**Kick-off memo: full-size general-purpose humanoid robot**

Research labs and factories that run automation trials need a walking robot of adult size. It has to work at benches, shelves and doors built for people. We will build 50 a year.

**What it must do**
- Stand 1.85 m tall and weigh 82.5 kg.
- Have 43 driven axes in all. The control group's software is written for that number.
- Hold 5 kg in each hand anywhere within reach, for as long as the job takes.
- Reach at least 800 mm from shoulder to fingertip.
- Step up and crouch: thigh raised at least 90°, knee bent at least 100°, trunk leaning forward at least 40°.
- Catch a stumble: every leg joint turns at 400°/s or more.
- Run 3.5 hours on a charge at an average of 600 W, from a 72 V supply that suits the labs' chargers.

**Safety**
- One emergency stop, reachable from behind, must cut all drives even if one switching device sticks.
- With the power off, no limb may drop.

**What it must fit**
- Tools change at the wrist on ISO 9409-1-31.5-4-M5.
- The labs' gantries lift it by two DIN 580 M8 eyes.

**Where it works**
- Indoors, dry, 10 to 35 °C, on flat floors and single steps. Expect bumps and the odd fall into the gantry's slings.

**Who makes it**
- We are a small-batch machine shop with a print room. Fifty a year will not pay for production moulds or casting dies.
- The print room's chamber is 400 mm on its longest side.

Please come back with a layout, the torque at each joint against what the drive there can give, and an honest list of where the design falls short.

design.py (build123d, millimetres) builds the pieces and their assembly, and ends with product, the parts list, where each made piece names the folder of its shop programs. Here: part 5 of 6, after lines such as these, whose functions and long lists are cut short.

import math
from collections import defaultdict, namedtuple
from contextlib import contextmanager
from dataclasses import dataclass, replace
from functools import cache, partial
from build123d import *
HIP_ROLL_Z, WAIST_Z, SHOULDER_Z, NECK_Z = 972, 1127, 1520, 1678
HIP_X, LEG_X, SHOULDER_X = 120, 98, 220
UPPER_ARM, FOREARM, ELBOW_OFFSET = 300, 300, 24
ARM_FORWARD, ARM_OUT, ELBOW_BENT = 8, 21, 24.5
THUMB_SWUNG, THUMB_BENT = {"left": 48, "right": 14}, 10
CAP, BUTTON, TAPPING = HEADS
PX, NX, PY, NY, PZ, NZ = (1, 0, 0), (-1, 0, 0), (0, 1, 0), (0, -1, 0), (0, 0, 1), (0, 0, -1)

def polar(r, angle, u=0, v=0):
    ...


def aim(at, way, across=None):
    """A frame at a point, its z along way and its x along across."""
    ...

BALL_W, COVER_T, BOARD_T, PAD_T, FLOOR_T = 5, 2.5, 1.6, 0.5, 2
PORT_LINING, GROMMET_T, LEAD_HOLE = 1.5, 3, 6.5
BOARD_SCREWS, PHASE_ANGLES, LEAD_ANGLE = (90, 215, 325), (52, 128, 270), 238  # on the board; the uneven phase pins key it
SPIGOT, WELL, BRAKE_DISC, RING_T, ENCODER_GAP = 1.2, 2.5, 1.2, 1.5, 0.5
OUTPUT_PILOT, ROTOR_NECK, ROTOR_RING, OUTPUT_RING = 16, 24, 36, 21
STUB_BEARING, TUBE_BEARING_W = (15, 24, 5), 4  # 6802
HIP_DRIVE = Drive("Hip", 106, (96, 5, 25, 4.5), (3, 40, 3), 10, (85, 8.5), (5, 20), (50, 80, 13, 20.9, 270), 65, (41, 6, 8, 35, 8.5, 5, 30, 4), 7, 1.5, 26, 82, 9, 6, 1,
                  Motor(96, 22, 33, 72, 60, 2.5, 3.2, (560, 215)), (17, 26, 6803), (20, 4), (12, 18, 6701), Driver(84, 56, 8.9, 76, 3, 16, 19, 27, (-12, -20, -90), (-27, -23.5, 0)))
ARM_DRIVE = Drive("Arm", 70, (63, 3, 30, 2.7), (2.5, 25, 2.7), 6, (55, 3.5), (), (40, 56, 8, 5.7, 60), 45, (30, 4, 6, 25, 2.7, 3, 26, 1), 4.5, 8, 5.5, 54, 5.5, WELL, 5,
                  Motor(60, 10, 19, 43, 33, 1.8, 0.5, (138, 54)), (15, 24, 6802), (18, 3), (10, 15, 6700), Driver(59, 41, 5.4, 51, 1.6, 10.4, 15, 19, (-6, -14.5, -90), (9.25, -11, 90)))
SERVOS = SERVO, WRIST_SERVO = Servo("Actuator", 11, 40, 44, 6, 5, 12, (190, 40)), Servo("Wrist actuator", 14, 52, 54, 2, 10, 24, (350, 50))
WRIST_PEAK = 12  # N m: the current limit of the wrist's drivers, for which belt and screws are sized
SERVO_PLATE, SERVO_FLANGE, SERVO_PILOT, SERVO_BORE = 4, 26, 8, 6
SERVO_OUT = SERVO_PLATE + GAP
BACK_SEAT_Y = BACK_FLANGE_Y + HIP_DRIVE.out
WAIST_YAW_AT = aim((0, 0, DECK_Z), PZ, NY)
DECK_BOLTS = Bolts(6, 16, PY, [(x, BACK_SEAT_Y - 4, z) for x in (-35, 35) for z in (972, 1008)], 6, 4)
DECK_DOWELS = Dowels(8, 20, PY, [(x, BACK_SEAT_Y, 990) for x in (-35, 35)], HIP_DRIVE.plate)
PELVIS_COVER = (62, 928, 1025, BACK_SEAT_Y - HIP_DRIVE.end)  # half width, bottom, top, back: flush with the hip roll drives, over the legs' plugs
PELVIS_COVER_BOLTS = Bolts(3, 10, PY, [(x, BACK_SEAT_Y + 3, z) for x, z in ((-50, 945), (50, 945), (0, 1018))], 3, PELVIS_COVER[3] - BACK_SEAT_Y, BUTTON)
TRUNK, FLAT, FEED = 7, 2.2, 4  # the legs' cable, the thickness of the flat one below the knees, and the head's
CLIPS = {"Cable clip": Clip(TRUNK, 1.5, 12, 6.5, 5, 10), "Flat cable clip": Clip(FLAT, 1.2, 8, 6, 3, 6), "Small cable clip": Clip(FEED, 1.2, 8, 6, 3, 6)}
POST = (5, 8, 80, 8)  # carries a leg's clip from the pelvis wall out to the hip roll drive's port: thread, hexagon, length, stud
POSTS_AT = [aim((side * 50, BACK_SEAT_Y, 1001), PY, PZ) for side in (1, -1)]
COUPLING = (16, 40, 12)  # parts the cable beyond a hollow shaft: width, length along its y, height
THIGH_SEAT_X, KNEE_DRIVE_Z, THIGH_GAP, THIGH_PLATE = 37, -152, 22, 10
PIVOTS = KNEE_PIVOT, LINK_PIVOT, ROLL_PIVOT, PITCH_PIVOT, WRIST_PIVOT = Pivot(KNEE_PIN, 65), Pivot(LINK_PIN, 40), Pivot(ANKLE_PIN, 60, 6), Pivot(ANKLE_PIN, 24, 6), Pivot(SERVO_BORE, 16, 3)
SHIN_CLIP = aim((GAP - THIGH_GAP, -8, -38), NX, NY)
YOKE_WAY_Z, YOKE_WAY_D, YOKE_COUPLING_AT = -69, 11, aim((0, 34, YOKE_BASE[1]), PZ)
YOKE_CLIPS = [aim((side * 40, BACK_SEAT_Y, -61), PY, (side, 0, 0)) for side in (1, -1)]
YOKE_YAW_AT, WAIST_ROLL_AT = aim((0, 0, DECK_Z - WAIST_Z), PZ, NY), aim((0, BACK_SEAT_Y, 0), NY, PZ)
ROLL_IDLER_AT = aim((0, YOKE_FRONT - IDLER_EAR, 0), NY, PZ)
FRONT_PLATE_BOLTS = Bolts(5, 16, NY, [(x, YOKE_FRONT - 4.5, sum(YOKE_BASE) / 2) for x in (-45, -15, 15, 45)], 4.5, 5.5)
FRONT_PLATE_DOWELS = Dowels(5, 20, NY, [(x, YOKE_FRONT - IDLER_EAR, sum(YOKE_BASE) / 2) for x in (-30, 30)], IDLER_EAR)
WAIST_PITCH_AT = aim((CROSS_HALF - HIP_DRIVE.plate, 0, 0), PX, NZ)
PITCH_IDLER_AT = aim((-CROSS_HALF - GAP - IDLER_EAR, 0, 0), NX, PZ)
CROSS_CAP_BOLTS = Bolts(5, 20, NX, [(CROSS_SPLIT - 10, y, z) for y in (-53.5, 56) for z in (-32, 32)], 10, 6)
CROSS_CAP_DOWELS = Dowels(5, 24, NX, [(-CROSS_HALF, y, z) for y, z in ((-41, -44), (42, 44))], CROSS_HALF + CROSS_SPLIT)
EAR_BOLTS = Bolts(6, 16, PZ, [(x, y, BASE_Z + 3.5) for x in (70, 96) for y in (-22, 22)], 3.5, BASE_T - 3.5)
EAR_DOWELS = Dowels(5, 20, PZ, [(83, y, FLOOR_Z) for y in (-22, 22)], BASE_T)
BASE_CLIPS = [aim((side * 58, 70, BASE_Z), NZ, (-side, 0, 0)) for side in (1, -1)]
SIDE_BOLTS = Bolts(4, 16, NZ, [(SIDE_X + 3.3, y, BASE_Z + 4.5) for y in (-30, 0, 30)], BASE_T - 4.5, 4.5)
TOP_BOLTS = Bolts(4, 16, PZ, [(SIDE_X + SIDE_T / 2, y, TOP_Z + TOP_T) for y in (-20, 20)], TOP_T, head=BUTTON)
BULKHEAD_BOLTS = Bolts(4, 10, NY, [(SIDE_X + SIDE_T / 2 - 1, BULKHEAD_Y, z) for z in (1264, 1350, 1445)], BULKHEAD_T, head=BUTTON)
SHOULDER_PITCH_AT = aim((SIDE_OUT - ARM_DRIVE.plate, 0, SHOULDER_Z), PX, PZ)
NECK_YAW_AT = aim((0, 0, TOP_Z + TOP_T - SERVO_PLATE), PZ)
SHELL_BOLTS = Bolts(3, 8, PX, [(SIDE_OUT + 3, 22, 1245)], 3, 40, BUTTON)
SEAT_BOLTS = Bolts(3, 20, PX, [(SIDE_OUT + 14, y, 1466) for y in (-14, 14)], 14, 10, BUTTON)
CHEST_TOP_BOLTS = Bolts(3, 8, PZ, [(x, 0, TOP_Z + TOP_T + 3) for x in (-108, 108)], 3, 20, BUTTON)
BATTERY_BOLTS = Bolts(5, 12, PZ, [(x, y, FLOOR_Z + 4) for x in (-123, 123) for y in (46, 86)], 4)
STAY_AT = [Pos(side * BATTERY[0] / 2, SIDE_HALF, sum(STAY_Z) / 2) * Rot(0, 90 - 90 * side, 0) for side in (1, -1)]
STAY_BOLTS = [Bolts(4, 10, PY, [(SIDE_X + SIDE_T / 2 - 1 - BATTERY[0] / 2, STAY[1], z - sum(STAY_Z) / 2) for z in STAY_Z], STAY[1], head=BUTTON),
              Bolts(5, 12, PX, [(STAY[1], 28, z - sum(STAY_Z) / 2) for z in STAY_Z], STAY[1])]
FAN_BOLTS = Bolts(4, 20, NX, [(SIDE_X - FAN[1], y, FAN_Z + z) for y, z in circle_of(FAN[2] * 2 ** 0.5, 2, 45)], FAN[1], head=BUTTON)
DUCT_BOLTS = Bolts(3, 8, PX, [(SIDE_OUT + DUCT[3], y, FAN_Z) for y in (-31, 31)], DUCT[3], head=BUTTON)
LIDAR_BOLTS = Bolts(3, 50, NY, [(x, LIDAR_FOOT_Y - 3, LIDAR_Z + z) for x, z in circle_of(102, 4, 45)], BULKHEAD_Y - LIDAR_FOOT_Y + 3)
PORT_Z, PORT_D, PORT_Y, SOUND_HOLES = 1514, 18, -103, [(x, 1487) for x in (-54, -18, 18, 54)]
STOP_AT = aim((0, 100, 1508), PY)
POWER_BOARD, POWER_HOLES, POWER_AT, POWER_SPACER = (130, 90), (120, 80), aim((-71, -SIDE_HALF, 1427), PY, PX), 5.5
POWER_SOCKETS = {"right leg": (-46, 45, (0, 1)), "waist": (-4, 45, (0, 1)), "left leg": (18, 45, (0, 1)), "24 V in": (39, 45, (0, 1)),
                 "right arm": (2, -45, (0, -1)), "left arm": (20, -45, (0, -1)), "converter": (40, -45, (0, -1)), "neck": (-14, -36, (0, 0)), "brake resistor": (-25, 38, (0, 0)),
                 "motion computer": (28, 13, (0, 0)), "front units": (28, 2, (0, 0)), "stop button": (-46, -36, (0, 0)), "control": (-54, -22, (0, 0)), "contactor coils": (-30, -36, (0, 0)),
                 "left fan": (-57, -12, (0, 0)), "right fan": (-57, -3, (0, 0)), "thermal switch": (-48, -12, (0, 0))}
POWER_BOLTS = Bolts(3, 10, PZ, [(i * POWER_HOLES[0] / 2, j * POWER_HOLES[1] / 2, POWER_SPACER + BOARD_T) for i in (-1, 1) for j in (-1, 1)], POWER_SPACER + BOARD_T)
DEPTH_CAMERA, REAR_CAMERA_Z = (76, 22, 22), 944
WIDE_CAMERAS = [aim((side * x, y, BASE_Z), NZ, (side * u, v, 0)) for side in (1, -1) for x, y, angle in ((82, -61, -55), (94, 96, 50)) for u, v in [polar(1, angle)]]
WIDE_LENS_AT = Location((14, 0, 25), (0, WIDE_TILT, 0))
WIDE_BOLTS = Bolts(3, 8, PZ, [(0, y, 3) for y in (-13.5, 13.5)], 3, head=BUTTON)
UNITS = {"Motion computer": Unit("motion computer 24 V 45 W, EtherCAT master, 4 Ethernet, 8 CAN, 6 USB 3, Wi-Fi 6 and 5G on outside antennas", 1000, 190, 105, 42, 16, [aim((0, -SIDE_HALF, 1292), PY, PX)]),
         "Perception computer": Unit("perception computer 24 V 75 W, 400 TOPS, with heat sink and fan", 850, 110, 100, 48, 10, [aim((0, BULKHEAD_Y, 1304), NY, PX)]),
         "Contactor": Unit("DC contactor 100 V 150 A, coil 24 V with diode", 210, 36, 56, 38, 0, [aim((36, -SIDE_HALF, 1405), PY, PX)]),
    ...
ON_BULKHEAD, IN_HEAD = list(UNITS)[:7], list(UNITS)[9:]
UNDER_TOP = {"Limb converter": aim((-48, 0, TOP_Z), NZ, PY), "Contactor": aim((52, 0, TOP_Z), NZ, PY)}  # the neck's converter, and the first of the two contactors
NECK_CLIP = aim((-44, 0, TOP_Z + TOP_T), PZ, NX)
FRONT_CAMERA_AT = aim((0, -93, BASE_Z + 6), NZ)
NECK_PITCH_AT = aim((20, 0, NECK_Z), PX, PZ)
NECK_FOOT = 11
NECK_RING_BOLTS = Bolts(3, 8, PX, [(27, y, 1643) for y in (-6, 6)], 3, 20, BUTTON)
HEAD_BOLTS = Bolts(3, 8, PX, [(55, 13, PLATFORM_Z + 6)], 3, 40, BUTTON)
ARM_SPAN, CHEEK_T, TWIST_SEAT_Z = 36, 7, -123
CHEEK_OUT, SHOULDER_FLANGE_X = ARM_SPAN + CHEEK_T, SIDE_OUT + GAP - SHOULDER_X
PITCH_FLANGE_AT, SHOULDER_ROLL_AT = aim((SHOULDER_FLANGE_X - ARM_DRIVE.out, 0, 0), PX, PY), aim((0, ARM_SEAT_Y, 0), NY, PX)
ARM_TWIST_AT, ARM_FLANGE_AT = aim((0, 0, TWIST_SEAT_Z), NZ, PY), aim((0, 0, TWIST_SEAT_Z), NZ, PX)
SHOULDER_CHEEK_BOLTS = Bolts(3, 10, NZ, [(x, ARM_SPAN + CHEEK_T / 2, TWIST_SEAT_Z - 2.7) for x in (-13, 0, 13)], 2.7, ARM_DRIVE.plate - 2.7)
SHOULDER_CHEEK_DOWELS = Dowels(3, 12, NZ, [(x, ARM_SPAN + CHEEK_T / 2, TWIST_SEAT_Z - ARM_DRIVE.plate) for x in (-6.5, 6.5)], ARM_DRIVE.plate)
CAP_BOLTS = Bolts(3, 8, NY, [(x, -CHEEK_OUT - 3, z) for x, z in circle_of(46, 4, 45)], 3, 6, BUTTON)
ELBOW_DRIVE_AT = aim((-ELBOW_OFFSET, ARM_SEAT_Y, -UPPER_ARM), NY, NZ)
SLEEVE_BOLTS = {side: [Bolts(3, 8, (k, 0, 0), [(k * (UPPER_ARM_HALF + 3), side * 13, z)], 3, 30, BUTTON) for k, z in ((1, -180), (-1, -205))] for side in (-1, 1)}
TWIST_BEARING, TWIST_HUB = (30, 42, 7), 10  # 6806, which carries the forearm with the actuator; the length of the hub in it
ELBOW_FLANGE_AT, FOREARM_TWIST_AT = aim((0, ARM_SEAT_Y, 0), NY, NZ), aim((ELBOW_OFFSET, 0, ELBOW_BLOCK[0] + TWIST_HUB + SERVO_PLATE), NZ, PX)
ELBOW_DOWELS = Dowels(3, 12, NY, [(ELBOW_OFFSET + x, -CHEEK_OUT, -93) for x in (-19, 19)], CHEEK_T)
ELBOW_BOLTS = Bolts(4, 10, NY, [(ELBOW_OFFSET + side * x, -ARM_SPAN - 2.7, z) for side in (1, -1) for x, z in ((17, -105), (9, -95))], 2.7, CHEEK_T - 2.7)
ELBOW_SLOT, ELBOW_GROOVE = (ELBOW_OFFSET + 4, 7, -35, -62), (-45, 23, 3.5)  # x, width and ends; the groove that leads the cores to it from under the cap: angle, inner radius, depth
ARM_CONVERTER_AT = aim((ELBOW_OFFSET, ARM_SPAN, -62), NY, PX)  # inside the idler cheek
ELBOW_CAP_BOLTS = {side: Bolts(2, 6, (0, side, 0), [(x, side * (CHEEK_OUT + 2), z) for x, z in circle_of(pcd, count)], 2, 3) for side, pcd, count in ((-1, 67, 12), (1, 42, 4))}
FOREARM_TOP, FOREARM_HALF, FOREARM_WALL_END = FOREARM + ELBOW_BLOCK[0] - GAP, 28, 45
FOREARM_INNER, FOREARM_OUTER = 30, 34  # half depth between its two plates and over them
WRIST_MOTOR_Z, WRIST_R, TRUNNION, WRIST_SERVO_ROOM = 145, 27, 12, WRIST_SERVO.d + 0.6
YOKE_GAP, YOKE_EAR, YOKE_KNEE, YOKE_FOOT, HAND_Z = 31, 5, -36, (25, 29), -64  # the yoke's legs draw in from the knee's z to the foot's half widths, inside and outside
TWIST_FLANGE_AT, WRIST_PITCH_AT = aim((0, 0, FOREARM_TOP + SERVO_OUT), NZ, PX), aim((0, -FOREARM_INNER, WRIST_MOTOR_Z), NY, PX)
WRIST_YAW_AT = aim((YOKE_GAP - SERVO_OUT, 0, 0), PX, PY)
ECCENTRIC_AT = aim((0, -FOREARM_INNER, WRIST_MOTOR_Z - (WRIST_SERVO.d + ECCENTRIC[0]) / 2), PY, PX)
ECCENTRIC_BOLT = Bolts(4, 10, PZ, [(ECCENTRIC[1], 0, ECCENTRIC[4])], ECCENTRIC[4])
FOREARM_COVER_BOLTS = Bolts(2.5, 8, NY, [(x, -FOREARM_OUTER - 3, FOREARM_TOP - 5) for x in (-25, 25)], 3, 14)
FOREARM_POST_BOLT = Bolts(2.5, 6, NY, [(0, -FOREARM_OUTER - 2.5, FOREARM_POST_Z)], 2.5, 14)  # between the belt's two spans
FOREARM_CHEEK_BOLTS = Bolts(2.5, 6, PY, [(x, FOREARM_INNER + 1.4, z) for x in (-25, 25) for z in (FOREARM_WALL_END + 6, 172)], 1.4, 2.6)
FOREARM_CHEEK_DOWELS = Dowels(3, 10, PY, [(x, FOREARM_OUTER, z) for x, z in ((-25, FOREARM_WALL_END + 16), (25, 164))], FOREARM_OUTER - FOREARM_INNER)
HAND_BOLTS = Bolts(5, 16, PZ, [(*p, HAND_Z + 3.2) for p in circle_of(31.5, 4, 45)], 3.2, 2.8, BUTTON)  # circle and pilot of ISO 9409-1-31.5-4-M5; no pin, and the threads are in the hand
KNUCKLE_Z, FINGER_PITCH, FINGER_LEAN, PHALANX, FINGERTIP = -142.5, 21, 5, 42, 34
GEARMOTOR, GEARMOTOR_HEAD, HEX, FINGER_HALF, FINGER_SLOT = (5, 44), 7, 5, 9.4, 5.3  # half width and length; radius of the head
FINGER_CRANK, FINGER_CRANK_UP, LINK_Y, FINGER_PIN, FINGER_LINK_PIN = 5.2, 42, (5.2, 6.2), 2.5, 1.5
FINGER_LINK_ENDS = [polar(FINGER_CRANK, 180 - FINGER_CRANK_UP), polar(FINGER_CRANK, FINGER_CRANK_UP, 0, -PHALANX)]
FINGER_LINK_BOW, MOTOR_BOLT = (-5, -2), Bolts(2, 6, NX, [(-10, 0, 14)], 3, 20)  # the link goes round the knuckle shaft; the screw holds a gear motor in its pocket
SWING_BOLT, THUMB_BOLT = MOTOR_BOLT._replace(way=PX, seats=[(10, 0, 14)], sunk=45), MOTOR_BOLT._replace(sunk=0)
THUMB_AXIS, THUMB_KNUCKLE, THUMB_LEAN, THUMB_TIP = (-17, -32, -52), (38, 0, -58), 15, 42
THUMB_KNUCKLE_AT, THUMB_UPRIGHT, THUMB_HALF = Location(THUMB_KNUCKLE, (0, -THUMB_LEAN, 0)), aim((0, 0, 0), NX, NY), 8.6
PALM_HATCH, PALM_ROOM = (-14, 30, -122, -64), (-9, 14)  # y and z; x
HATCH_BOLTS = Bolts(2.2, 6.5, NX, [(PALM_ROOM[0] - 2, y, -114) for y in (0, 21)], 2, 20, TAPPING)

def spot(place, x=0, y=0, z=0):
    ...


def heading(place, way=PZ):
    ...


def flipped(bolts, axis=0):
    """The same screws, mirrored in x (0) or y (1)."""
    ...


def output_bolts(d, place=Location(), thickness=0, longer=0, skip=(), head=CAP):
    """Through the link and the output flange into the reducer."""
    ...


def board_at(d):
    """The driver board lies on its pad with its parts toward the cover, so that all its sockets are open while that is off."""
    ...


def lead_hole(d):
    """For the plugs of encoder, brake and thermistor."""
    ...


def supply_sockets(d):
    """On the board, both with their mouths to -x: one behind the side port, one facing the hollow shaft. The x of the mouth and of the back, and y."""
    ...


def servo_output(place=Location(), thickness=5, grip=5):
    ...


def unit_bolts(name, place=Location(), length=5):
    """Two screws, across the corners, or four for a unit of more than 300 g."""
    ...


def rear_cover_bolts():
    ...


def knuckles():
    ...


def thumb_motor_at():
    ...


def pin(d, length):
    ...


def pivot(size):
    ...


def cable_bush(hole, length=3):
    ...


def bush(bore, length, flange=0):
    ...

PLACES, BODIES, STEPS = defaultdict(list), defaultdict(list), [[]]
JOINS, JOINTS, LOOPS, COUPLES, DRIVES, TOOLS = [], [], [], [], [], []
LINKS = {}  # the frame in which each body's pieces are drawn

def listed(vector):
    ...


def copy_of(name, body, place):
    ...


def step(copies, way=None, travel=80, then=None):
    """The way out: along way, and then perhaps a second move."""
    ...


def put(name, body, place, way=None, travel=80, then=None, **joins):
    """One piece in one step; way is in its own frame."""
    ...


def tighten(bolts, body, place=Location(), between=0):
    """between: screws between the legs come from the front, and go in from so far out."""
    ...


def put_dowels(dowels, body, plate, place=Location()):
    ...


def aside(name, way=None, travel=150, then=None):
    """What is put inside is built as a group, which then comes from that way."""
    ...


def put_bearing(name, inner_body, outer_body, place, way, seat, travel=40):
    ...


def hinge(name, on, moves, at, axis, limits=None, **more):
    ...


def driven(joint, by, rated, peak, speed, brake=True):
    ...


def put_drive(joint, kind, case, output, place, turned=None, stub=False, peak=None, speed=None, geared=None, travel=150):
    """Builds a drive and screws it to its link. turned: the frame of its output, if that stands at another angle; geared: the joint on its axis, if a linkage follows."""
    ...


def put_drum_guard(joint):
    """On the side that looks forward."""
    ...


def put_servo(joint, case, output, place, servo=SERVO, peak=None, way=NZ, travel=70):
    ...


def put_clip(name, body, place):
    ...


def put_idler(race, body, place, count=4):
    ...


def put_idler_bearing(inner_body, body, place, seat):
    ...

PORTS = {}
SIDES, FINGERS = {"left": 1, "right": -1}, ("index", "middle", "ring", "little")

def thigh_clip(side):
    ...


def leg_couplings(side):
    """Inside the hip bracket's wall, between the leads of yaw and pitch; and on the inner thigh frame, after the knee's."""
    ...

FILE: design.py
def put_pelvis():
    here = Location()
    wall = put("Pelvis wall", "pelvis", here)
    put("Pelvis deck", "pelvis", here, NY, 30)
    put_dowels(DECK_DOWELS, "pelvis", wall)
    tighten(DECK_BOLTS, "pelvis")
    put_drive("waist yaw", "Hip", "pelvis", "waist yoke", WAIST_YAW_AT, peak=315, speed=300)
    put_drum_guard("waist yaw")
    for place in POSTS_AT:
        put("Clip post", "pelvis", place, PZ, 12)
        put_clip("Cable clip", "pelvis", place * Pos(0, 0, POST[2]))
    with aside("pelvis cover", Vector(PY), 100):
        cover = put("Pelvis cover", "pelvis", here)
        put("Depth camera", "pelvis", aim((0, PELVIS_COVER[3], REAR_CAMERA_Z), PY, PX), PZ, 30, glue=cover)
    tighten(PELVIS_COVER_BOLTS, "pelvis")


def put_unit(name, body, place):
    put(name, body, place, PZ, 15)
    tighten(unit_bolts(name), body, place)


def put_waist():
    at, here, yoke, cross = Pos(0, 0, WAIST_Z), Location(), "waist yoke", "waist cross"
    fork = put("Waist yoke", yoke, at, PZ, 30)
    put(cable_bush(YOKE_WAY_D), yoke, at * aim((0, BACK_SEAT_Y, YOKE_WAY_Z), PY), PZ, 10, press=fork)
    tighten(output_bolts(HIP_DRIVE, longer=5), yoke, WAIST_YAW_AT)
    for place in YOKE_CLIPS:
        put_clip("Cable clip", yoke, at * place)
    put("Cable coupling", yoke, at * YOKE_COUPLING_AT, PZ, 10, glue=fork)
    put_drive("waist roll", "Hip", yoke, cross, at * WAIST_ROLL_AT, peak=315, speed=300)
    block = put("Waist cross", cross, at, NY, 140)
    tighten(output_bolts(HIP_DRIVE, head=BUTTON), cross, at * WAIST_ROLL_AT)
    race = put_idler_bearing(yoke, cross, at * ROLL_IDLER_AT, block)
    put_dowels(FRONT_PLATE_DOWELS, yoke, put("Waist front plate", yoke, at, NY, 20), at)
    tighten(FRONT_PLATE_BOLTS, yoke, at)
    put_idler(race, yoke, at * ROLL_IDLER_AT, 8)
    put_drive("waist pitch", "Hip", cross, "torso", at * WAIST_PITCH_AT, at * WAIST_PITCH_AT, peak=315, speed=300)
    cap = put("Waist cross cap", cross, at, NX, 30)
    put_dowels(CROSS_CAP_DOWELS, cross, cap, at)
    tighten(CROSS_CAP_BOLTS, cross, at)
    race = put_idler_bearing("torso", cross, at * PITCH_IDLER_AT, cap)
    put("Waist drive ear", "torso", at, PX, 20)
    tighten(output_bolts(HIP_DRIVE), "torso", at * WAIST_PITCH_AT)
    with aside("torso base", Vector(PZ), 20):
        base = put("Torso base", "torso", here)
        for place in BASE_CLIPS:
            put_clip("Cable clip", "torso", place)
        for place in WIDE_CAMERAS:
            mount = put("Camera mount", "torso", place, PZ, 10)
            tighten(WIDE_BOLTS, "torso", place)
            put("Wide camera", "torso", place * WIDE_LENS_AT, PZ, 25, glue=mount)
    put_dowels(EAR_DOWELS, "torso", base)
    tighten(EAR_BOLTS, "torso")
    put("Waist idler ear", "torso", at, NX, 100)
    put_idler(race, "torso", at * PITCH_IDLER_AT)
    put_dowels(flipped(EAR_DOWELS), "torso", base)
    tighten(flipped(EAR_BOLTS), "torso")
    hinge("waist yaw", "pelvis", yoke, at.position, PZ, (-40, 40))
    hinge("waist roll", yoke, cross, at.position, NY, (-15, 15))
    hinge("waist pitch", cross, "torso", at.position, PX, (-15, 45))
    return base


def shoulder_frames(side):
    s = SIDES[side]
    bracket = Pos(s * SHOULDER_X, 0, SHOULDER_Z) * Rot(-ARM_FORWARD, 0, 0) * Rot(0, 0, 90 - 90 * s)
    arm = bracket * Rot(0, -ARM_OUT, 0)
    elbow = arm * Pos(-ELBOW_OFFSET, 0, -UPPER_ARM) * Rot(0, ELBOW_BENT, 0)
    return bracket, arm, elbow, elbow * Pos(ELBOW_OFFSET, 0, -FOREARM)


def put_torso(base):
    here = Location()
    for side, s in SIDES.items():
        turn = Rot(0, 0, 90 - 90 * s)
        put("Torso side", "torso", turn, PZ, 20)
        tighten(SIDE_BOLTS, "torso", turn)
        put_drive(f"{side} shoulder pitch", "Arm", "torso", f"{side} shoulder", turn * SHOULDER_PITCH_AT, shoulder_frames(side)[0] * PITCH_FLANGE_AT, travel=40)
        put("Fan", "torso", turn, NX, 20)
        tighten(FAN_BOLTS, "torso", turn)
        put(f"{side.title()} fan duct", "torso", here, (s, 0, 0), 10)
        tighten(DUCT_BOLTS, "torso", turn)
    put_unit("Inertial unit", "torso", UNITS["Inertial unit"].places[0])
    put("Depth camera", "torso", FRONT_CAMERA_AT, PY, 20, glue=base)
    with aside("bulkhead", Vector(PZ), 18, (0, -120, 0)):
        put("Bulkhead", "torso", here)
        for name in ON_BULKHEAD:
            for place in UNITS[name].places:
                put_unit(name, "torso", place)
        step([copy_of("Board spacer", "torso", POWER_AT * Pos(x, y, 0)) for x, y, _ in POWER_BOLTS.seats], Vector(PY), 10)
        put("Power board", "torso", POWER_AT * Pos(0, 0, POWER_SPACER), PZ, 20)
        tighten(POWER_BOLTS, "torso", POWER_AT)
        put("Lidar stand", "torso", here, NY, 20)
        put("Lidar", "torso", here, NY, 20)
        tighten(LIDAR_BOLTS, "torso")
    for bolts in (BULKHEAD_BOLTS, flipped(BULKHEAD_BOLTS)):
        tighten(bolts, "torso")
    with aside("battery", Vector(PY), 140):
        put("Heat shield", "torso", here, NY, 10, glue=put("Battery", "torso", here))
    tighten(BATTERY_BOLTS, "torso")
    for place in STAY_AT:
        put("Battery stay", "torso", place, PY, 90)
        for bolts in STAY_BOLTS:
            tighten(bolts, "torso", place)
    with aside("torso top", Vector(PZ), 80):
        put("Torso top", "torso", here)
        put_servo("neck yaw", "torso", "neck", NECK_YAW_AT)
        for name, place in UNDER_TOP.items():
            put_unit(name, "torso", place)
        put_clip("Small cable clip", "torso", NECK_CLIP)
        neck = put("Neck bracket", "neck", here, PZ, 20)
        put(cable_bush(SERVO_PILOT + 0.05, NECK_FOOT - 2), "neck", NECK_YAW_AT * Pos(0, 0, SERVO_OUT + NECK_FOOT), PZ, 12, press=neck)
        tighten(servo_output(thickness=NECK_FOOT, grip=NECK_FOOT), "neck", NECK_YAW_AT)
        put("Neck ring", "neck", here, PZ, 90)
        tighten(NECK_RING_BOLTS, "neck")
        put_servo("neck pitch", "neck", "head", NECK_PITCH_AT)
    for bolts in (TOP_BOLTS, flipped(TOP_BOLTS)):
        tighten(bolts, "torso")
    for name, way, bolts in (("Chest shell", NY, flipped(SHELL_BOLTS, 1)), ("Back cover", PY, SHELL_BOLTS)):
        put(name, "torso", here, way, 170)
        tighten(bolts, "torso")
        tighten(flipped(bolts), "torso")
    with aside("chest top", Vector(PZ), 240):
        top = put("Chest top", "torso", here)
        put("Chest camera", "torso", aim((0, PORT_Y, PORT_Z), NY), PZ, 30, glue=top)
        put("Stop button", "torso", STOP_AT, PZ, 60)
        put("Stop button nut", "torso", STOP_AT * Pos(0, 0, -7), NZ, 30)
        put("Collar", "torso", here, PZ, 60, glue=top)
    tighten(CHEST_TOP_BOLTS, "torso")
    for turn in (here, Rot(0, 0, 180)):
        put("Shoulder seat", "torso", turn, PX, 20)
        tighten(SEAT_BOLTS, "torso", turn)
    with aside("head frame", Vector(PX), 90):
        put("Head frame", "head", here)
        put_unit(IN_HEAD[0], "head", UNITS[IN_HEAD[0]].places[0])
    tighten(servo_output(), "head", NECK_PITCH_AT)
    for name in IN_HEAD[1:]:
        put_unit(name, "head", UNITS[name].places[0])
    with aside("face", Vector(NY), 110):
        rim = put("Face rim", "head", here)
        put("Visor window", "head", here, NY, 90, glue=rim)
    put("Head shell", "head", here, PY, 100)
    for bolts in (HEAD_BOLTS, flipped(HEAD_BOLTS, 1)):
        tighten(bolts, "head")
        tighten(flipped(bolts), "head")
    hinge("neck yaw", "torso", "neck", (0, 0, NECK_Z), PZ, (-60, 60))
    hinge("neck pitch", "neck", "head", (0, 0, NECK_Z), PX, (-20, 20))


def put_gearmotor(joint, case, output, place, hub_at=None):
    parts = step([copy_of("Finger motor case", case, place), copy_of("Finger motor hub", output, hub_at or place)])
    driven(joint, parts, 0.5, 1.2, 80, brake=False)  # the worm locks itself
    return parts


def put_knuckle(body, place, half, socket):
    put("Knuckle shaft", body, place, PY, 22, glue=socket)
    put("Knuckle lever", body, place * Pos(0, -half, 0), NY, 5, glue=socket)


def put_finger(name, palm, place):
    near, far, link, LINKS[name] = name, f"{name} tip", f"{name} link", place
    case, hub = put_gearmotor(name, palm, near, place)
    ends = [spot(place, x, 0, z) for x, z in FINGER_LINK_ENDS]
    put(pin(FINGER_LINK_PIN, 5), palm, place * aim((FINGER_LINK_ENDS[0][0], LINK_Y[1] - 5, FINGER_LINK_ENDS[0][1]), PY), PZ, 12, press=case)
    put("Finger link", link, place, PY, 5)
    with aside(far, heading(place, NY), 15):
        tip = put("Distal finger phalanx", far, place)
        put("Tactile pad", far, place * Pos(0, 0, -PHALANX - FINGERTIP), NX, 5, glue=tip)
        put(pin(FINGER_LINK_PIN, 10), far, place * aim((FINGER_LINK_ENDS[1][0], LINK_Y[1] - 10, FINGER_LINK_ENDS[1][1]), PY), PZ, 12, press=tip)
    phalanx = put("Proximal finger phalanx", near, place, PX, 20)
    put_knuckle(near, place, FINGER_HALF, phalanx)
    put(pin(FINGER_PIN, 18), near, place * aim((0, -9, -PHALANX), PY), PZ, 22, press=phalanx)
    axis = heading(place, PY)
    hinge(name, palm, near, place.position, axis, (0, 90))
    hinge(far, near, far, spot(place, z=-PHALANX), axis)
    hinge(link, palm, link, ends[0], axis)
    LOOPS.append({"between": [link, far], "at": listed(ends[1]), "axis": listed(axis)})


def put_hand(side, at):
    """at: the hand's flange, upright like the robot."""
    s, hand, thumb = SIDES[side], f"{side} hand", f"{side} thumb"
    twin = (lambda place: place) if s > 0 else (lambda place: aim(Vector(-place.position.X, *tuple(place.position)[1:]), *[(-v.X, v.Y, v.Z) for v in (heading(place), heading(place, PX))]))
    palm, LINKS[f"{side} palm"] = put(f"{side.title()} palm", hand, at), at
    for x, y, _ in HAND_BOLTS.seats:
        put("Palm insert", hand, at * Pos(x, y, 0), PZ, 12, press=palm)
    for finger, place in zip(FINGERS, knuckles()):
        place = at * twin(place)
        with aside(f"{side} {finger} finger", heading(place, NZ), 50):
            put_finger(f"{side} {finger} finger", hand, place)
        tighten(MOTOR_BOLT, hand, place)
    swing = at * twin(Location(THUMB_AXIS, (0, 0, -90 - THUMB_SWUNG[side])))
    knuckle, upright = swing * THUMB_KNUCKLE_AT, swing * THUMB_UPRIGHT
    LINKS[thumb] = knuckle
    with aside(thumb, heading(at, NY), 60):
        put_gearmotor(f"{thumb} swing", hand, thumb, at * twin(thumb_motor_at()), upright * Rot(0, 0, 90 + 90 * s))
        with aside(f"{thumb} base", heading(swing, PX), 25):
            base = put("Thumb base", thumb, swing)
            with aside(f"{thumb} tip", heading(knuckle, NZ), 50):
                put_gearmotor(f"{thumb} bend", thumb, f"{thumb} tip", knuckle)
                tip = put("Thumb tip", f"{thumb} tip", knuckle, NZ, 20)
                put("Tactile pad", f"{thumb} tip", knuckle * Pos(0, 0, -THUMB_TIP), NX, 5, glue=tip)
                put_knuckle(f"{thumb} tip", knuckle, THUMB_HALF, tip)
            tighten(THUMB_BOLT, thumb, knuckle)
        put_knuckle(thumb, upright, THUMB_HALF, base)
    tighten(SWING_BOLT, hand, at * twin(thumb_motor_at()))
    hinge(f"{thumb} swing", hand, thumb, swing.position, heading(at, (0, 0, -s)), (-20 - THUMB_SWUNG[side], 110 - THUMB_SWUNG[side]))
    hinge(f"{thumb} bend", thumb, f"{thumb} tip", knuckle.position, heading(knuckle, PY), (-THUMB_BENT, 74 - THUMB_BENT),
          after={f"{thumb} swing": 90 - THUMB_SWUNG[side]})  # beside the palm it closes on the palm's edge 10 degrees sooner
    put("Hand controller", hand, at * Pos((s - 1) * (PALM_ROOM[1] - 3.5), 0, 0), (-s, 0, 0), 50, glue=palm)
    put(f"{side.title()} palm cover", hand, at, (-s, 0, 0), 25)
    tighten(HATCH_BOLTS if s > 0 else flipped(HATCH_BOLTS), hand, at)
    TOOLS.append({"on": palm, "at": listed(spot(at, -s * 15, 0, -100)), "payload_kg": 5})  # lasting with forearm and hand level; a short-time load for the shoulder with the arm stretched, and for the forearm twist with the wrist bent far aside


def put_stub_bearing(case, body, place, cheek):
    return put_bearing("Bearing 6802", case, body, place * aim((0, ARM_SPAN + STUB_BEARING[2], 0), NY), PZ, cheek, 10)

def put_arm(side):
    s, (bracket, arm, elbow, wrist) = SIDES[side], shoulder_frames(side)
    shoulder, yoke, upper, bend, fore, pulley, gimbal, hand = (f"{side} {part}" for part in ("shoulder", "shoulder yoke", "upper arm", "elbow yoke", "forearm", "wrist pulley", "wrist", "hand"))
    LINKS.update({shoulder: bracket, yoke: arm, upper: arm, bend: elbow, fore: wrist, gimbal: wrist, hand: wrist})
    put("Shoulder bracket", shoulder, bracket, PX, 40)
    tighten(output_bolts(ARM_DRIVE, longer=10), shoulder, bracket * PITCH_FLANGE_AT)
    cover = put_drive(f"{side} shoulder roll", "Arm", shoulder, yoke, bracket * SHOULDER_ROLL_AT, arm * SHOULDER_ROLL_AT, stub=True)
    with aside(yoke, heading(arm, NY), 100):
        fork = put("Shoulder yoke", yoke, arm)
        put_drive(f"{side} arm twist", "Arm", yoke, upper, arm * ARM_TWIST_AT, arm * ARM_FLANGE_AT, peak=48)
    tighten(output_bolts(ARM_DRIVE), yoke, arm * SHOULDER_ROLL_AT)
    with aside(f"{side} shoulder cheek", heading(arm, PY), 20):
        race = put_stub_bearing(shoulder, yoke, arm, put("Shoulder cheek", yoke, arm))
    JOINS.append([race, cover, "press"])
    put_dowels(SHOULDER_CHEEK_DOWELS, yoke, fork, arm)
    tighten(SHOULDER_CHEEK_BOLTS, yoke, arm)
    put("Upper arm frame", upper, arm, NZ, 20)
    tighten(output_bolts(ARM_DRIVE, longer=5), upper, arm * ARM_FLANGE_AT)
    cover = put_drive(f"{side} elbow", "Arm", upper, bend, arm * ELBOW_DRIVE_AT, elbow * ELBOW_FLANGE_AT, stub=True, peak=48)
    with aside(bend, heading(arm, NY), 100):
        block, twist = put("Elbow block", bend, elbow), elbow * FOREARM_TWIST_AT
        put_servo(f"{side} forearm twist", bend, fore, twist)
        race = put_bearing("Bearing 6806", fore, bend, twist * Pos(0, 0, SERVO_PLATE + TWIST_HUB - TWIST_BEARING[2]), PZ, block, 15)
        put("Twist hub", fore, twist, PZ, 15, press=race)
        put_dowels(ELBOW_DOWELS, bend, put("Elbow drive cheek", bend, elbow, NY, 20), elbow)
        tighten(ELBOW_BOLTS, bend, elbow)
    tighten(output_bolts(ARM_DRIVE), bend, elbow * ELBOW_FLANGE_AT)
    with aside(f"{side} elbow cheek", heading(arm, PY), 20):
        race = put_stub_bearing(upper, bend, elbow, cheek := put("Elbow idler cheek", bend, elbow))
        put_unit("Limb converter", bend, elbow * ARM_CONVERTER_AT)
    JOINS.append([race, cover, "press"])
    put_dowels(flipped(ELBOW_DOWELS, 1), bend, cheek, elbow)
    tighten(flipped(ELBOW_BOLTS, 1), bend, elbow)
    for name, way in (("Elbow drive cap", -1), ("Elbow idler cap", 1)):
        put(name, bend, elbow, (0, way, 0), 10)
        tighten(ELBOW_CAP_BOLTS[way], bend, elbow)
    bone = put("Forearm frame", fore, wrist, NZ, 20)
    put(cable_bush(SERVO_PILOT + 0.05), fore, wrist * TWIST_FLANGE_AT * Pos(0, 0, SERVO_OUT + 5), PZ, 10, press=bone)
    tighten(servo_output(thickness=5 + TWIST_HUB, grip=5 + TWIST_HUB), fore, twist)
    put("Belt eccentric", fore, wrist * ECCENTRIC_AT, PZ, 15)
    tighten(ECCENTRIC_BOLT, fore, wrist * ECCENTRIC_AT)
    put_servo(f"{side} wrist pitch", fore, pulley, wrist * WRIST_PITCH_AT, WRIST_SERVO, WRIST_PEAK)
    put(bush(TRUNNION, 4, 20), fore, wrist * aim((0, -FOREARM_INNER, 0), PY), PZ, 10, press=bone)
    with aside(gimbal, heading(wrist, PY), 80):
        block = put("Wrist gimbal", gimbal, wrist)
        case, _ = put_servo(f"{side} wrist yaw", gimbal, hand, wrist * WRIST_YAW_AT, WRIST_SERVO, WRIST_PEAK)
    with aside(f"{side} forearm cheek", heading(wrist, PY), 15):
        cheek = put("Forearm cheek", fore, wrist)
        put(bush(TRUNNION, 4, 20), fore, wrist * aim((0, FOREARM_INNER, 0), NY), PZ, 10, press=cheek)
    put_dowels(FOREARM_CHEEK_DOWELS, fore, cheek, wrist)
    tighten(FOREARM_CHEEK_BOLTS, fore, wrist)
    with aside(f"{side} wrist belt", heading(wrist, NY), 25):
        wheels = step([copy_of("Wrist pulley", gimbal, wrist), copy_of("Wrist motor pulley", pulley, wrist * Pos(0, 0, WRIST_MOTOR_Z))])
        STEPS[-1].append({"put": [belt := copy_of("Wrist belt", fore, wrist)], "in_place": "wound"})  # an endless belt, laid round both pulleys before they go on
    JOINS.append([wheels[0], block, "glue"])
    tighten(servo_output(), pulley, wrist * WRIST_PITCH_AT)  # then the eccentric lifts the actuator to 280 N a span and is locked, and the actuator's screws get their torque through the pulley
    with aside(hand, heading(wrist, NZ), 70):
        put_hand(side, wrist * Rot(0, 0, 90 - 90 * s) * Pos(0, 0, HAND_Z))
        fork = put("Wrist yoke", hand, wrist, PZ, 15)
        tighten(HAND_BOLTS, hand, wrist)
        put(bush(SERVO_BORE, 4, 12), hand, wrist * aim((-YOKE_GAP, 0, 0), PX), PZ, 10, press=fork)
    tighten(servo_output(), hand, wrist * WRIST_YAW_AT)
    put(pivot(WRIST_PIVOT), gimbal, wrist * aim((WRIST_PIVOT.length - YOKE_GAP - YOKE_EAR, 0, 0), NX), PZ, 20, glue=case)
    for turn, bolts, name, sleeve_bolts in zip((Location(), Rot(0, 0, 180)), (FOREARM_COVER_BOLTS, rear_cover_bolts()), ("Drive side sleeve", "Idler side sleeve"), SLEEVE_BOLTS.values()):
        with aside(f"{side} forearm cover, {name.lower()[:-7]}", heading(wrist * turn, NY), 25):
            put("Forearm insert", fore, wrist * turn, NY, 5, glue=put("Forearm cover", fore, wrist * turn))
        tighten(bolts, fore, wrist)
        tighten(FOREARM_POST_BOLT, fore, wrist * turn)
        put("Shoulder cap", yoke, arm * turn, NY, 60)
        tighten(CAP_BOLTS, yoke, arm * turn)
        put(name, upper, arm, tuple(heading(turn, NY)), 60)
        for one in sleeve_bolts:
            tighten(one, upper, arm)
    forward = -s * ARM_FORWARD
    hinge(f"{side} shoulder pitch", "torso", shoulder, bracket.position, heading(bracket, PX), (-170 - forward, 170 - forward))
    hinge(f"{side} shoulder roll", shoulder, yoke, arm.position, heading(arm, NY), (-15 - ARM_OUT, 195 - ARM_OUT))  # inward of the vertical only with the arm raised forward, clear of the chest
    hinge(f"{side} arm twist", yoke, upper, arm.position, heading(arm, NZ), (-170, 170))
    hinge(f"{side} elbow", upper, bend, elbow.position, heading(arm, NY), (ELBOW_BENT - 170, ELBOW_BENT))
    hinge(f"{side} forearm twist", bend, fore, wrist.position, heading(wrist, NZ), (-170, 170))
    hinge(f"{side} wrist pitch", fore, gimbal, wrist.position, heading(wrist, NY), (-105, 105))
    hinge(pulley, fore, pulley, spot(wrist, z=WRIST_MOTOR_Z), heading(wrist, NY))
    hinge(f"{side} wrist yaw", gimbal, hand, wrist.position, heading(wrist, PX), (-60, 60))
    COUPLES.append({"follows": pulley, "drive": f"{side} wrist pitch", "between": wheels[::-1], "belt": belt})


# ======== Cables ========
# A lead that ends under a drive's cover belongs to that drive: it is fitted and tested with it on the bench, before the cover goes on, and comes off with it. Its far end is unplugged from outside:
#   in the arms an XT30, which passes the link's pilot bore of 16 and goes into the next drive's side port;
#   at hip yaw, hip pitch, knee and waist crimped contacts, which pass the bores singly and latch into a cable coupling; likewise into the plugs of the bought actuators and the hands.
# In a hollow shaft the cores lie loose, fine-stranded in FEP and without a jacket, and share the joint's twist over its whole length.
CABLES = []
MAIN, WAIST, BRANCH, SIGNAL, RIBBON, LEAD, FOIL = 10, 6, 5, 3, 1.6, 1.2, 0.5  # diameters; flat cables by their thickness
CORE, ARM_CORE, LOW_CORE = 3.1, 2, 1.6  # one supply core: of legs and waist (4 mm2), of the arms (1.5 mm2), of the 24 V rails (0.75 mm2)


def on(body, place, *points):
    return [(body, spot(place, *p)) for p in points]


def wire(d, *corners):
    """A cable by the corners of its way, each rounded as widely as its neighbours allow."""
    ways = [(b[1] - a[1]).normalized() for a, b in zip(corners, corners[1:])]
    slopes = [0, *[math.tan(math.radians(a.get_angle(b)) / 2) for a, b in zip(ways, ways[1:])], 0]
    widest = [(b[1] - a[1]).length / (p + q + 1e-9) for a, b, p, q in zip(corners, corners[1:], slopes, slopes[1:])]
    through = [(*corners[0], ways[0])]
    for k, (body, p) in enumerate(corners[1:-1], 1):
        a, b, reach = ways[k - 1], ways[k], slopes[k] * min(widest[k - 1], widest[k], 3.6 * d)
        bulge = (b - a).normalized() * reach * math.tan(math.atan(slopes[k]) / 2) if reach > 0.1 else None
        through += [(body, p - a * reach, a), (body, p + bulge, (a + b).normalized()), (body, p + b * reach, b)] if bulge else [(body, p, b)]
    through.append((*corners[-1], ways[-1]))
    apart = [now for now, then in zip(through, through[1:]) if (then[1] - now[1]).length > 0.3] + through[-1:]
    CABLES.append({"d": d, "finish": "black rubber", "through": [[body, listed(p), listed(way)] for body, p, way in apart]})


def cores(joint, size, *points):
    """Supply and return, out of their jacket, from these points of the board to the socket that faces the hollow shaft."""
    d, case, _, place, _ = PORTS[joint]
    mouth, level = supply_sockets(d)[1][0], BOARD_T + d.board.bay / 2
    for side in (1, -1):
        wire(size, *on(case, place * board_at(d), *[(x, y + side * size / 2, z) for x, y, z in points], (mouth, side * d.board.socket / 4.4, level)))


def plug(joint, out, second=0):
    """From the socket in a drive's side port to so far beyond it; second: the cable, with cores this thick, that passes beside it to the other socket."""
    d, case, _, place, _ = PORTS[joint]
    (mouth, back, y), level = supply_sockets(d)[0], BOARD_T + d.board.bay / 2
    if second:
        y, high = PORT_LINING - d.board.port / 2 + (TRUNK / 2 + 0.2 if d.large else FLAT + 0.2), BOARD_T + d.board.bay - second / 2 - 0.3
        cores(joint, second, (mouth, y, level), (back + 3, y, high), (0, 0, high))
    return on(case, place * board_at(d), (mouth, y, level), (-d.od / 2 - out, y, level))


def pair(d, *corners):
    """The ways of two loose cores side by side, which lie flat in their first bend."""
    ways = [(b[1] - a[1]).normalized() for a, b in zip(corners, corners[1:])]
    shifts = [next(across for way in ways if (across := ways[0].cross(way)).length > 0.1).normalized() * (d / 2)]
    for a, b in zip(ways, [*ways[1:], ways[-1]]):
        shifts.append(shifts[-1] - a * (shifts[-1].dot(a + b) / a.dot(a + b)))
    return [[(body, p + shift * side) for (body, p), shift in zip(corners, shifts)] for side in (1, -1)]


def through_shaft(joint, size, out, *onward):
    """A drive's lead: from the socket that faces its hollow shaft, through that, so far beyond the output, and onward."""
    d, case, output, place, _ = PORTS[joint]
    board, mouth, level, high = place * board_at(d), supply_sockets(d)[1][0], BOARD_T + d.board.bay / 2, BOARD_T + d.board.bay - size / 2 - 0.2
    beyond = sorted(pair(size, *on(output, place, (0, 0, 0), (0, 0, d.out + out)), *onward), key=lambda way: way[0][1].dot(heading(board, PY)))
    for side, way in zip((-1, 1), beyond):
        y = side * size / 2
        wire(size, *on(case, board, (mouth, side * d.board.socket / 4.4, level), (0, y, high), (0, y, high - 5 * size)), *way)


def coupled(body, place, way, straight):
    """Into one end of a cable coupling."""
    return on(body, place, *[(0, way * (COUPLING[1] / 2 + y), COUPLING[2] / 2) for y in (straight, 0)])


def wire_drive(joint):
    """Inside a drive: the flat leads of encoder, and of brake and thermistor, through the hole in floor and board to their sockets."""
    d, case, _, place, _ = PORTS[joint]
    hole, gap, under, over = math.hypot(*lead_hole(d)), d.motor.gap / 2, d.back + RING_T / 2, 4.2
    way = lambda *points: on(case, place, *[(*polar(radius, -LEAD_ANGLE), z) for radius, z in points])
    mouth = lambda x, y, angle: on(case, place * board_at(d), *[(*polar(reach, angle, x, y), BOARD_T + z) for reach, z in ((7, over - 1), (2.5, 1.5))])
    wire(FOIL, *way((ROTOR_RING / 2, under), (hole - 1, under), (hole - 1, d.parts - over)), *mouth(*d.board.encoder))
    wire(FOIL, *way((hole + 1.5, d.stack_back - d.overhang), (hole + 1.5, d.parts - over - 0.7)), *mouth(*d.board.brake))
    wire(FOIL, *way((gap + 1.3, d.stack_front + 3.7), (gap - 1, d.stack_front + 3.7)))  # the brake's pair comes through a slot of the stator


def fixed(*points):
    return on("torso", Location(), *points)


def outlet(name, out=16):
    """From a socket of the power board: the large ones lie on its edges, the small ones stand on its face."""
    x, y, (u, v) = POWER_SOCKETS[name]
    z = POWER_SPACER + BOARD_T + (4 if u or v else 7)
    return on("torso", POWER_AT, (x, y, z), (x + u * out, y + v * out, z + out * (not (u or v))))


def clipped(name, body, place, way=1, before=8, after=8):
    d, wall, _, reach, _, _ = CLIPS[name]
    return on(body, place, *[(reach + d / 2, way * y, wall + d / 2) for y in (-before, after)])


def wire_leg(side):
    s, here = SIDES[side], Location()
    hip, thigh, shin = f"{side} hip bracket", f"{side} thigh", f"{side} shin"
    beside = lambda body, *points: on(body, here, *[(s * x, y, z) for x, y, z in points])
    down = outlet("right leg", 60) if s < 0 else outlet("left leg", 33) + fixed((119, -24, 1349))
    # Three steel clamps hold it, and it stays in front of the drives' rear covers. A loop beside the waist roll drive is 290 long, of which bowing and leaning take 260;
    # one on top of the pelvis cover is 210 long, of which turning takes 180
    wire(TRUNK, *down, *beside("torso", (119, -24, 1232), (48, -22, 1232), (46, -4, 1199)), *clipped("Cable clip", "torso", BASE_CLIPS[s < 0], s, 20, 20),
         *beside("waist yoke", (72, 163, 1206), (76, 163, 1122), (68, 96, 1128)), *clipped("Cable clip", "waist yoke", Pos(0, 0, WAIST_Z) * YOKE_CLIPS[s < 0], s, 20, 29),
         *beside("pelvis", (6, 90, 1032), (10, 136, 1032), (84, 112, 1033)), *clipped("Cable clip", "pelvis", POSTS_AT[s < 0] * Pos(0, 0, POST[2]), -s, 24, 28), *plug(f"{side} hip roll", 45, CORE * (s < 0))[::-1])
    wire(TRUNK, *plug(f"{side} hip roll", 31, CORE * (s > 0)), *beside("pelvis", (34, 128, 1013), (68, 104, 1015), (68, 62, 1019)), *plug(f"{side} hip yaw", 20)[::-1])
    above, below = leg_couplings(side)
    through_shaft(f"{side} hip yaw", CORE, 28, *on(hip, LINKS[thigh], (-2 * s, 0, 44)), *coupled(hip, above, 1, 20))
    through_shaft(f"{side} hip pitch", CORE, 27, *on(hip, LINKS[thigh], (s, 0, -33)), *coupled(hip, above, -1, 13))
    wire(TRUNK, *plug(f"{side} hip pitch", 2), *plug(f"{side} knee", 2)[::-1])
    # Above the knee it lies in folds: they give 100, and the full bend takes 55
    folds = [(x, -30, z) for z, way in ((-272, 1), (-290, -1), (-308, 1), (-326, -1)) for x in (-15 * way, 15 * way)]
    through_shaft(f"{side} knee", ARM_CORE, 66, *on(thigh, LINKS[thigh], (-39 * s, 22, KNEE_DRIVE_Z)), *coupled(thigh, below, 1, 12))
    wire(FLAT, *coupled(thigh, below, -1, 16)[::-1], *on(thigh, LINKS[thigh], (-14 * s, -50, -200), (-19.7 * s, -9, -222)), *clipped("Flat cable clip", thigh, thigh_clip(side), s),
         *on(thigh, LINKS[thigh], *folds, (-15, -30, -362)), *on(shin, LINKS[shin], (-15, -30, -8), (-23.3, -24, -20)), *clipped("Flat cable clip", shin, LINKS[shin] * SHIN_CLIP, -1, 5, 5),
         *plug(f"{side} upper ankle crank", 14)[::-1])
    wire(FLAT, *plug(f"{side} upper ankle crank", 11, FLAT), *on(shin, LINKS[shin], (-30, -33, -84), (-16, -38, -112), (28, -39, -116)), *plug(f"{side} lower ankle crank", 14)[::-1])


def wire_hand(side):
    s, hand, at = SIDES[side], f"{side} hand", LINKS[f"{side} palm"]
    inside = lambda *points: on(hand, at, *[(s * x, y, z) for x, y, z in points])
    for place in knuckles():
        y = place.position.Y
        across = [(7, y / 2 + 8, -83), (0, y / 2 + 8, -83), (0, y / 2 + 8, -93), (3, y, -93)] if abs(y) > FINGER_PITCH else [(7, y, -83), (0, y, -83)]
        wire(LEAD, *inside(*across, (3.8, y, -98.5)))
    wire(LEAD, *inside((7, 8, -70), (0, 8, -70), (0, 8, -56), (-10, 8, -56)))  # thumb
    wire(LEAD, *inside((7, 9, -74), (-3, 9, -74), (-3, 9, -58), (-12, 9, -58), (-28, 8, -61), (-35, -6, -64)), *on(f"{side} thumb", LINKS[f"{side} thumb"], (-15, 0, 49), (-5, 0, 44)))
    for finger in (f"{side} {name} finger" for name in FINGERS):  # tactile pads
        wire(FOIL, *on(f"{finger} tip", LINKS[finger], (-8.6, 0, 22.5 - PHALANX - FINGERTIP), (-8.2, 0, -PHALANX - 8)),
             *on(finger, LINKS[finger], (-7.8, 0, 3 - PHALANX), (-2, 0, -24), (-7.8, 0, -4)), *on(hand, LINKS[finger], (-7.8, 0, 2), (-GEARMOTOR_HEAD, 0, 5)))
    thumb = f"{side} thumb"
    wire(FOIL, *on(f"{thumb} tip", LINKS[thumb], (-8.6, 0, 22.5 - THUMB_TIP), (-8.4, 0, -9)), *on(thumb, LINKS[thumb], (-12.5, 0, -4), (-8.4, 0, 1), (-GEARMOTOR_HEAD, 0, 5)))
    return inside((0, 0, 6), (0, 0, -14), (4, 0, -24), (4, 0, -60), (9, 0, -66))


def wire_arm(side):
    s = SIDES[side]
    shoulder, yoke, upper, bend, fore, gimbal = (f"{side} {part}" for part in ("shoulder", "shoulder yoke", "upper arm", "elbow yoke", "forearm", "wrist"))
    link = lambda body, *points: on(body, LINKS[body], *points)
    rise = fixed((-44, -8, 1502), (-66, 4, 1466)) if s < 0 else fixed((20, -8, 1500), (66, -2, 1466))
    wire(BRANCH, *outlet(f"{side} arm", 30), *rise, *plug(f"{side} shoulder pitch", 19)[::-1])
    through_shaft(f"{side} shoulder pitch", ARM_CORE, 20, *plug(f"{side} shoulder roll", 8)[::-1])
    through_shaft(f"{side} shoulder roll", ARM_CORE, CHEEK_T + 1.7, *plug(f"{side} arm twist", 9.7)[::-1])
    through_shaft(f"{side} arm twist", ARM_CORE, 30, *link(upper, (-10, 18, -240)), *plug(f"{side} elbow", 9)[::-1])
    x, (angle, start, depth), face = ELBOW_SLOT[0], ELBOW_GROOVE, ARM_SPAN - UNITS["Limb converter"].d
    groove = [(u, y, v) for r, y in ((start - 4, -CHEEK_OUT - 1.4), (start + 4, depth / 2 - CHEEK_OUT)) for u, v in [polar(r, angle)]]
    through_shaft(f"{side} elbow", ARM_CORE, CHEEK_T + 1.4, *link(bend, *groove, (x, depth / 2 - CHEEK_OUT, -x), (x, depth / 2 - CHEEK_OUT, -43), (x, -20, -43), (x + 4, face, -43)))
    rear = FOREARM_TWIST_AT.position.Z + SERVO.length  # of the twist actuator
    back, r = WRIST_SERVO.length - FOREARM_INNER, WRIST_SERVO.d / 2  # of the pitch actuator
    wire(RIBBON, *link(bend, (ELBOW_OFFSET - 8, face, rear + 8), (ELBOW_OFFSET - 8, 11, rear + 8), (ELBOW_OFFSET - 8, 11, rear)))  # 24 V and CAN from the converter to it
    for way in pair(LOW_CORE, *link(bend, (ELBOW_OFFSET, face, rear + 13), (ELBOW_OFFSET, 0, rear + 13), (ELBOW_OFFSET, 0, rear)),
                    *link(fore, (0, 0, FOREARM_TOP), (0, 0, 173.5), (0, 33, 173.5), (0, 33, WRIST_MOTOR_Z), (0, back + WRIST_SERVO.boss, WRIST_MOTOR_Z))):
        wire(LOW_CORE, *way)  # and through its bore to the wrist
    # In the forearm and in the wrist yoke it lies in folds, which pay out as the wrist bends
    folds = [(x, 0, z) for z, way in ((112, -1), (96, 1), (80, -1)) for x in (-16 * way, 16 * way)]
    wire(RIBBON, *link(fore, (0, back + 1, WRIST_MOTOR_Z - 6), (0, back + 1, WRIST_MOTOR_Z - r - 4), (16, 14, 112), *folds), *link(gimbal, (-17, 0, 40), (-17, 0, r)))
    wire(RIBBON, *link(gimbal, (-17, 0, -r), (-17, 0, -r - 9), (16, 0, -r - 9)), *link(f"{side} hand", (16, 0, -47), (0, 0, -47)), *wire_hand(side))
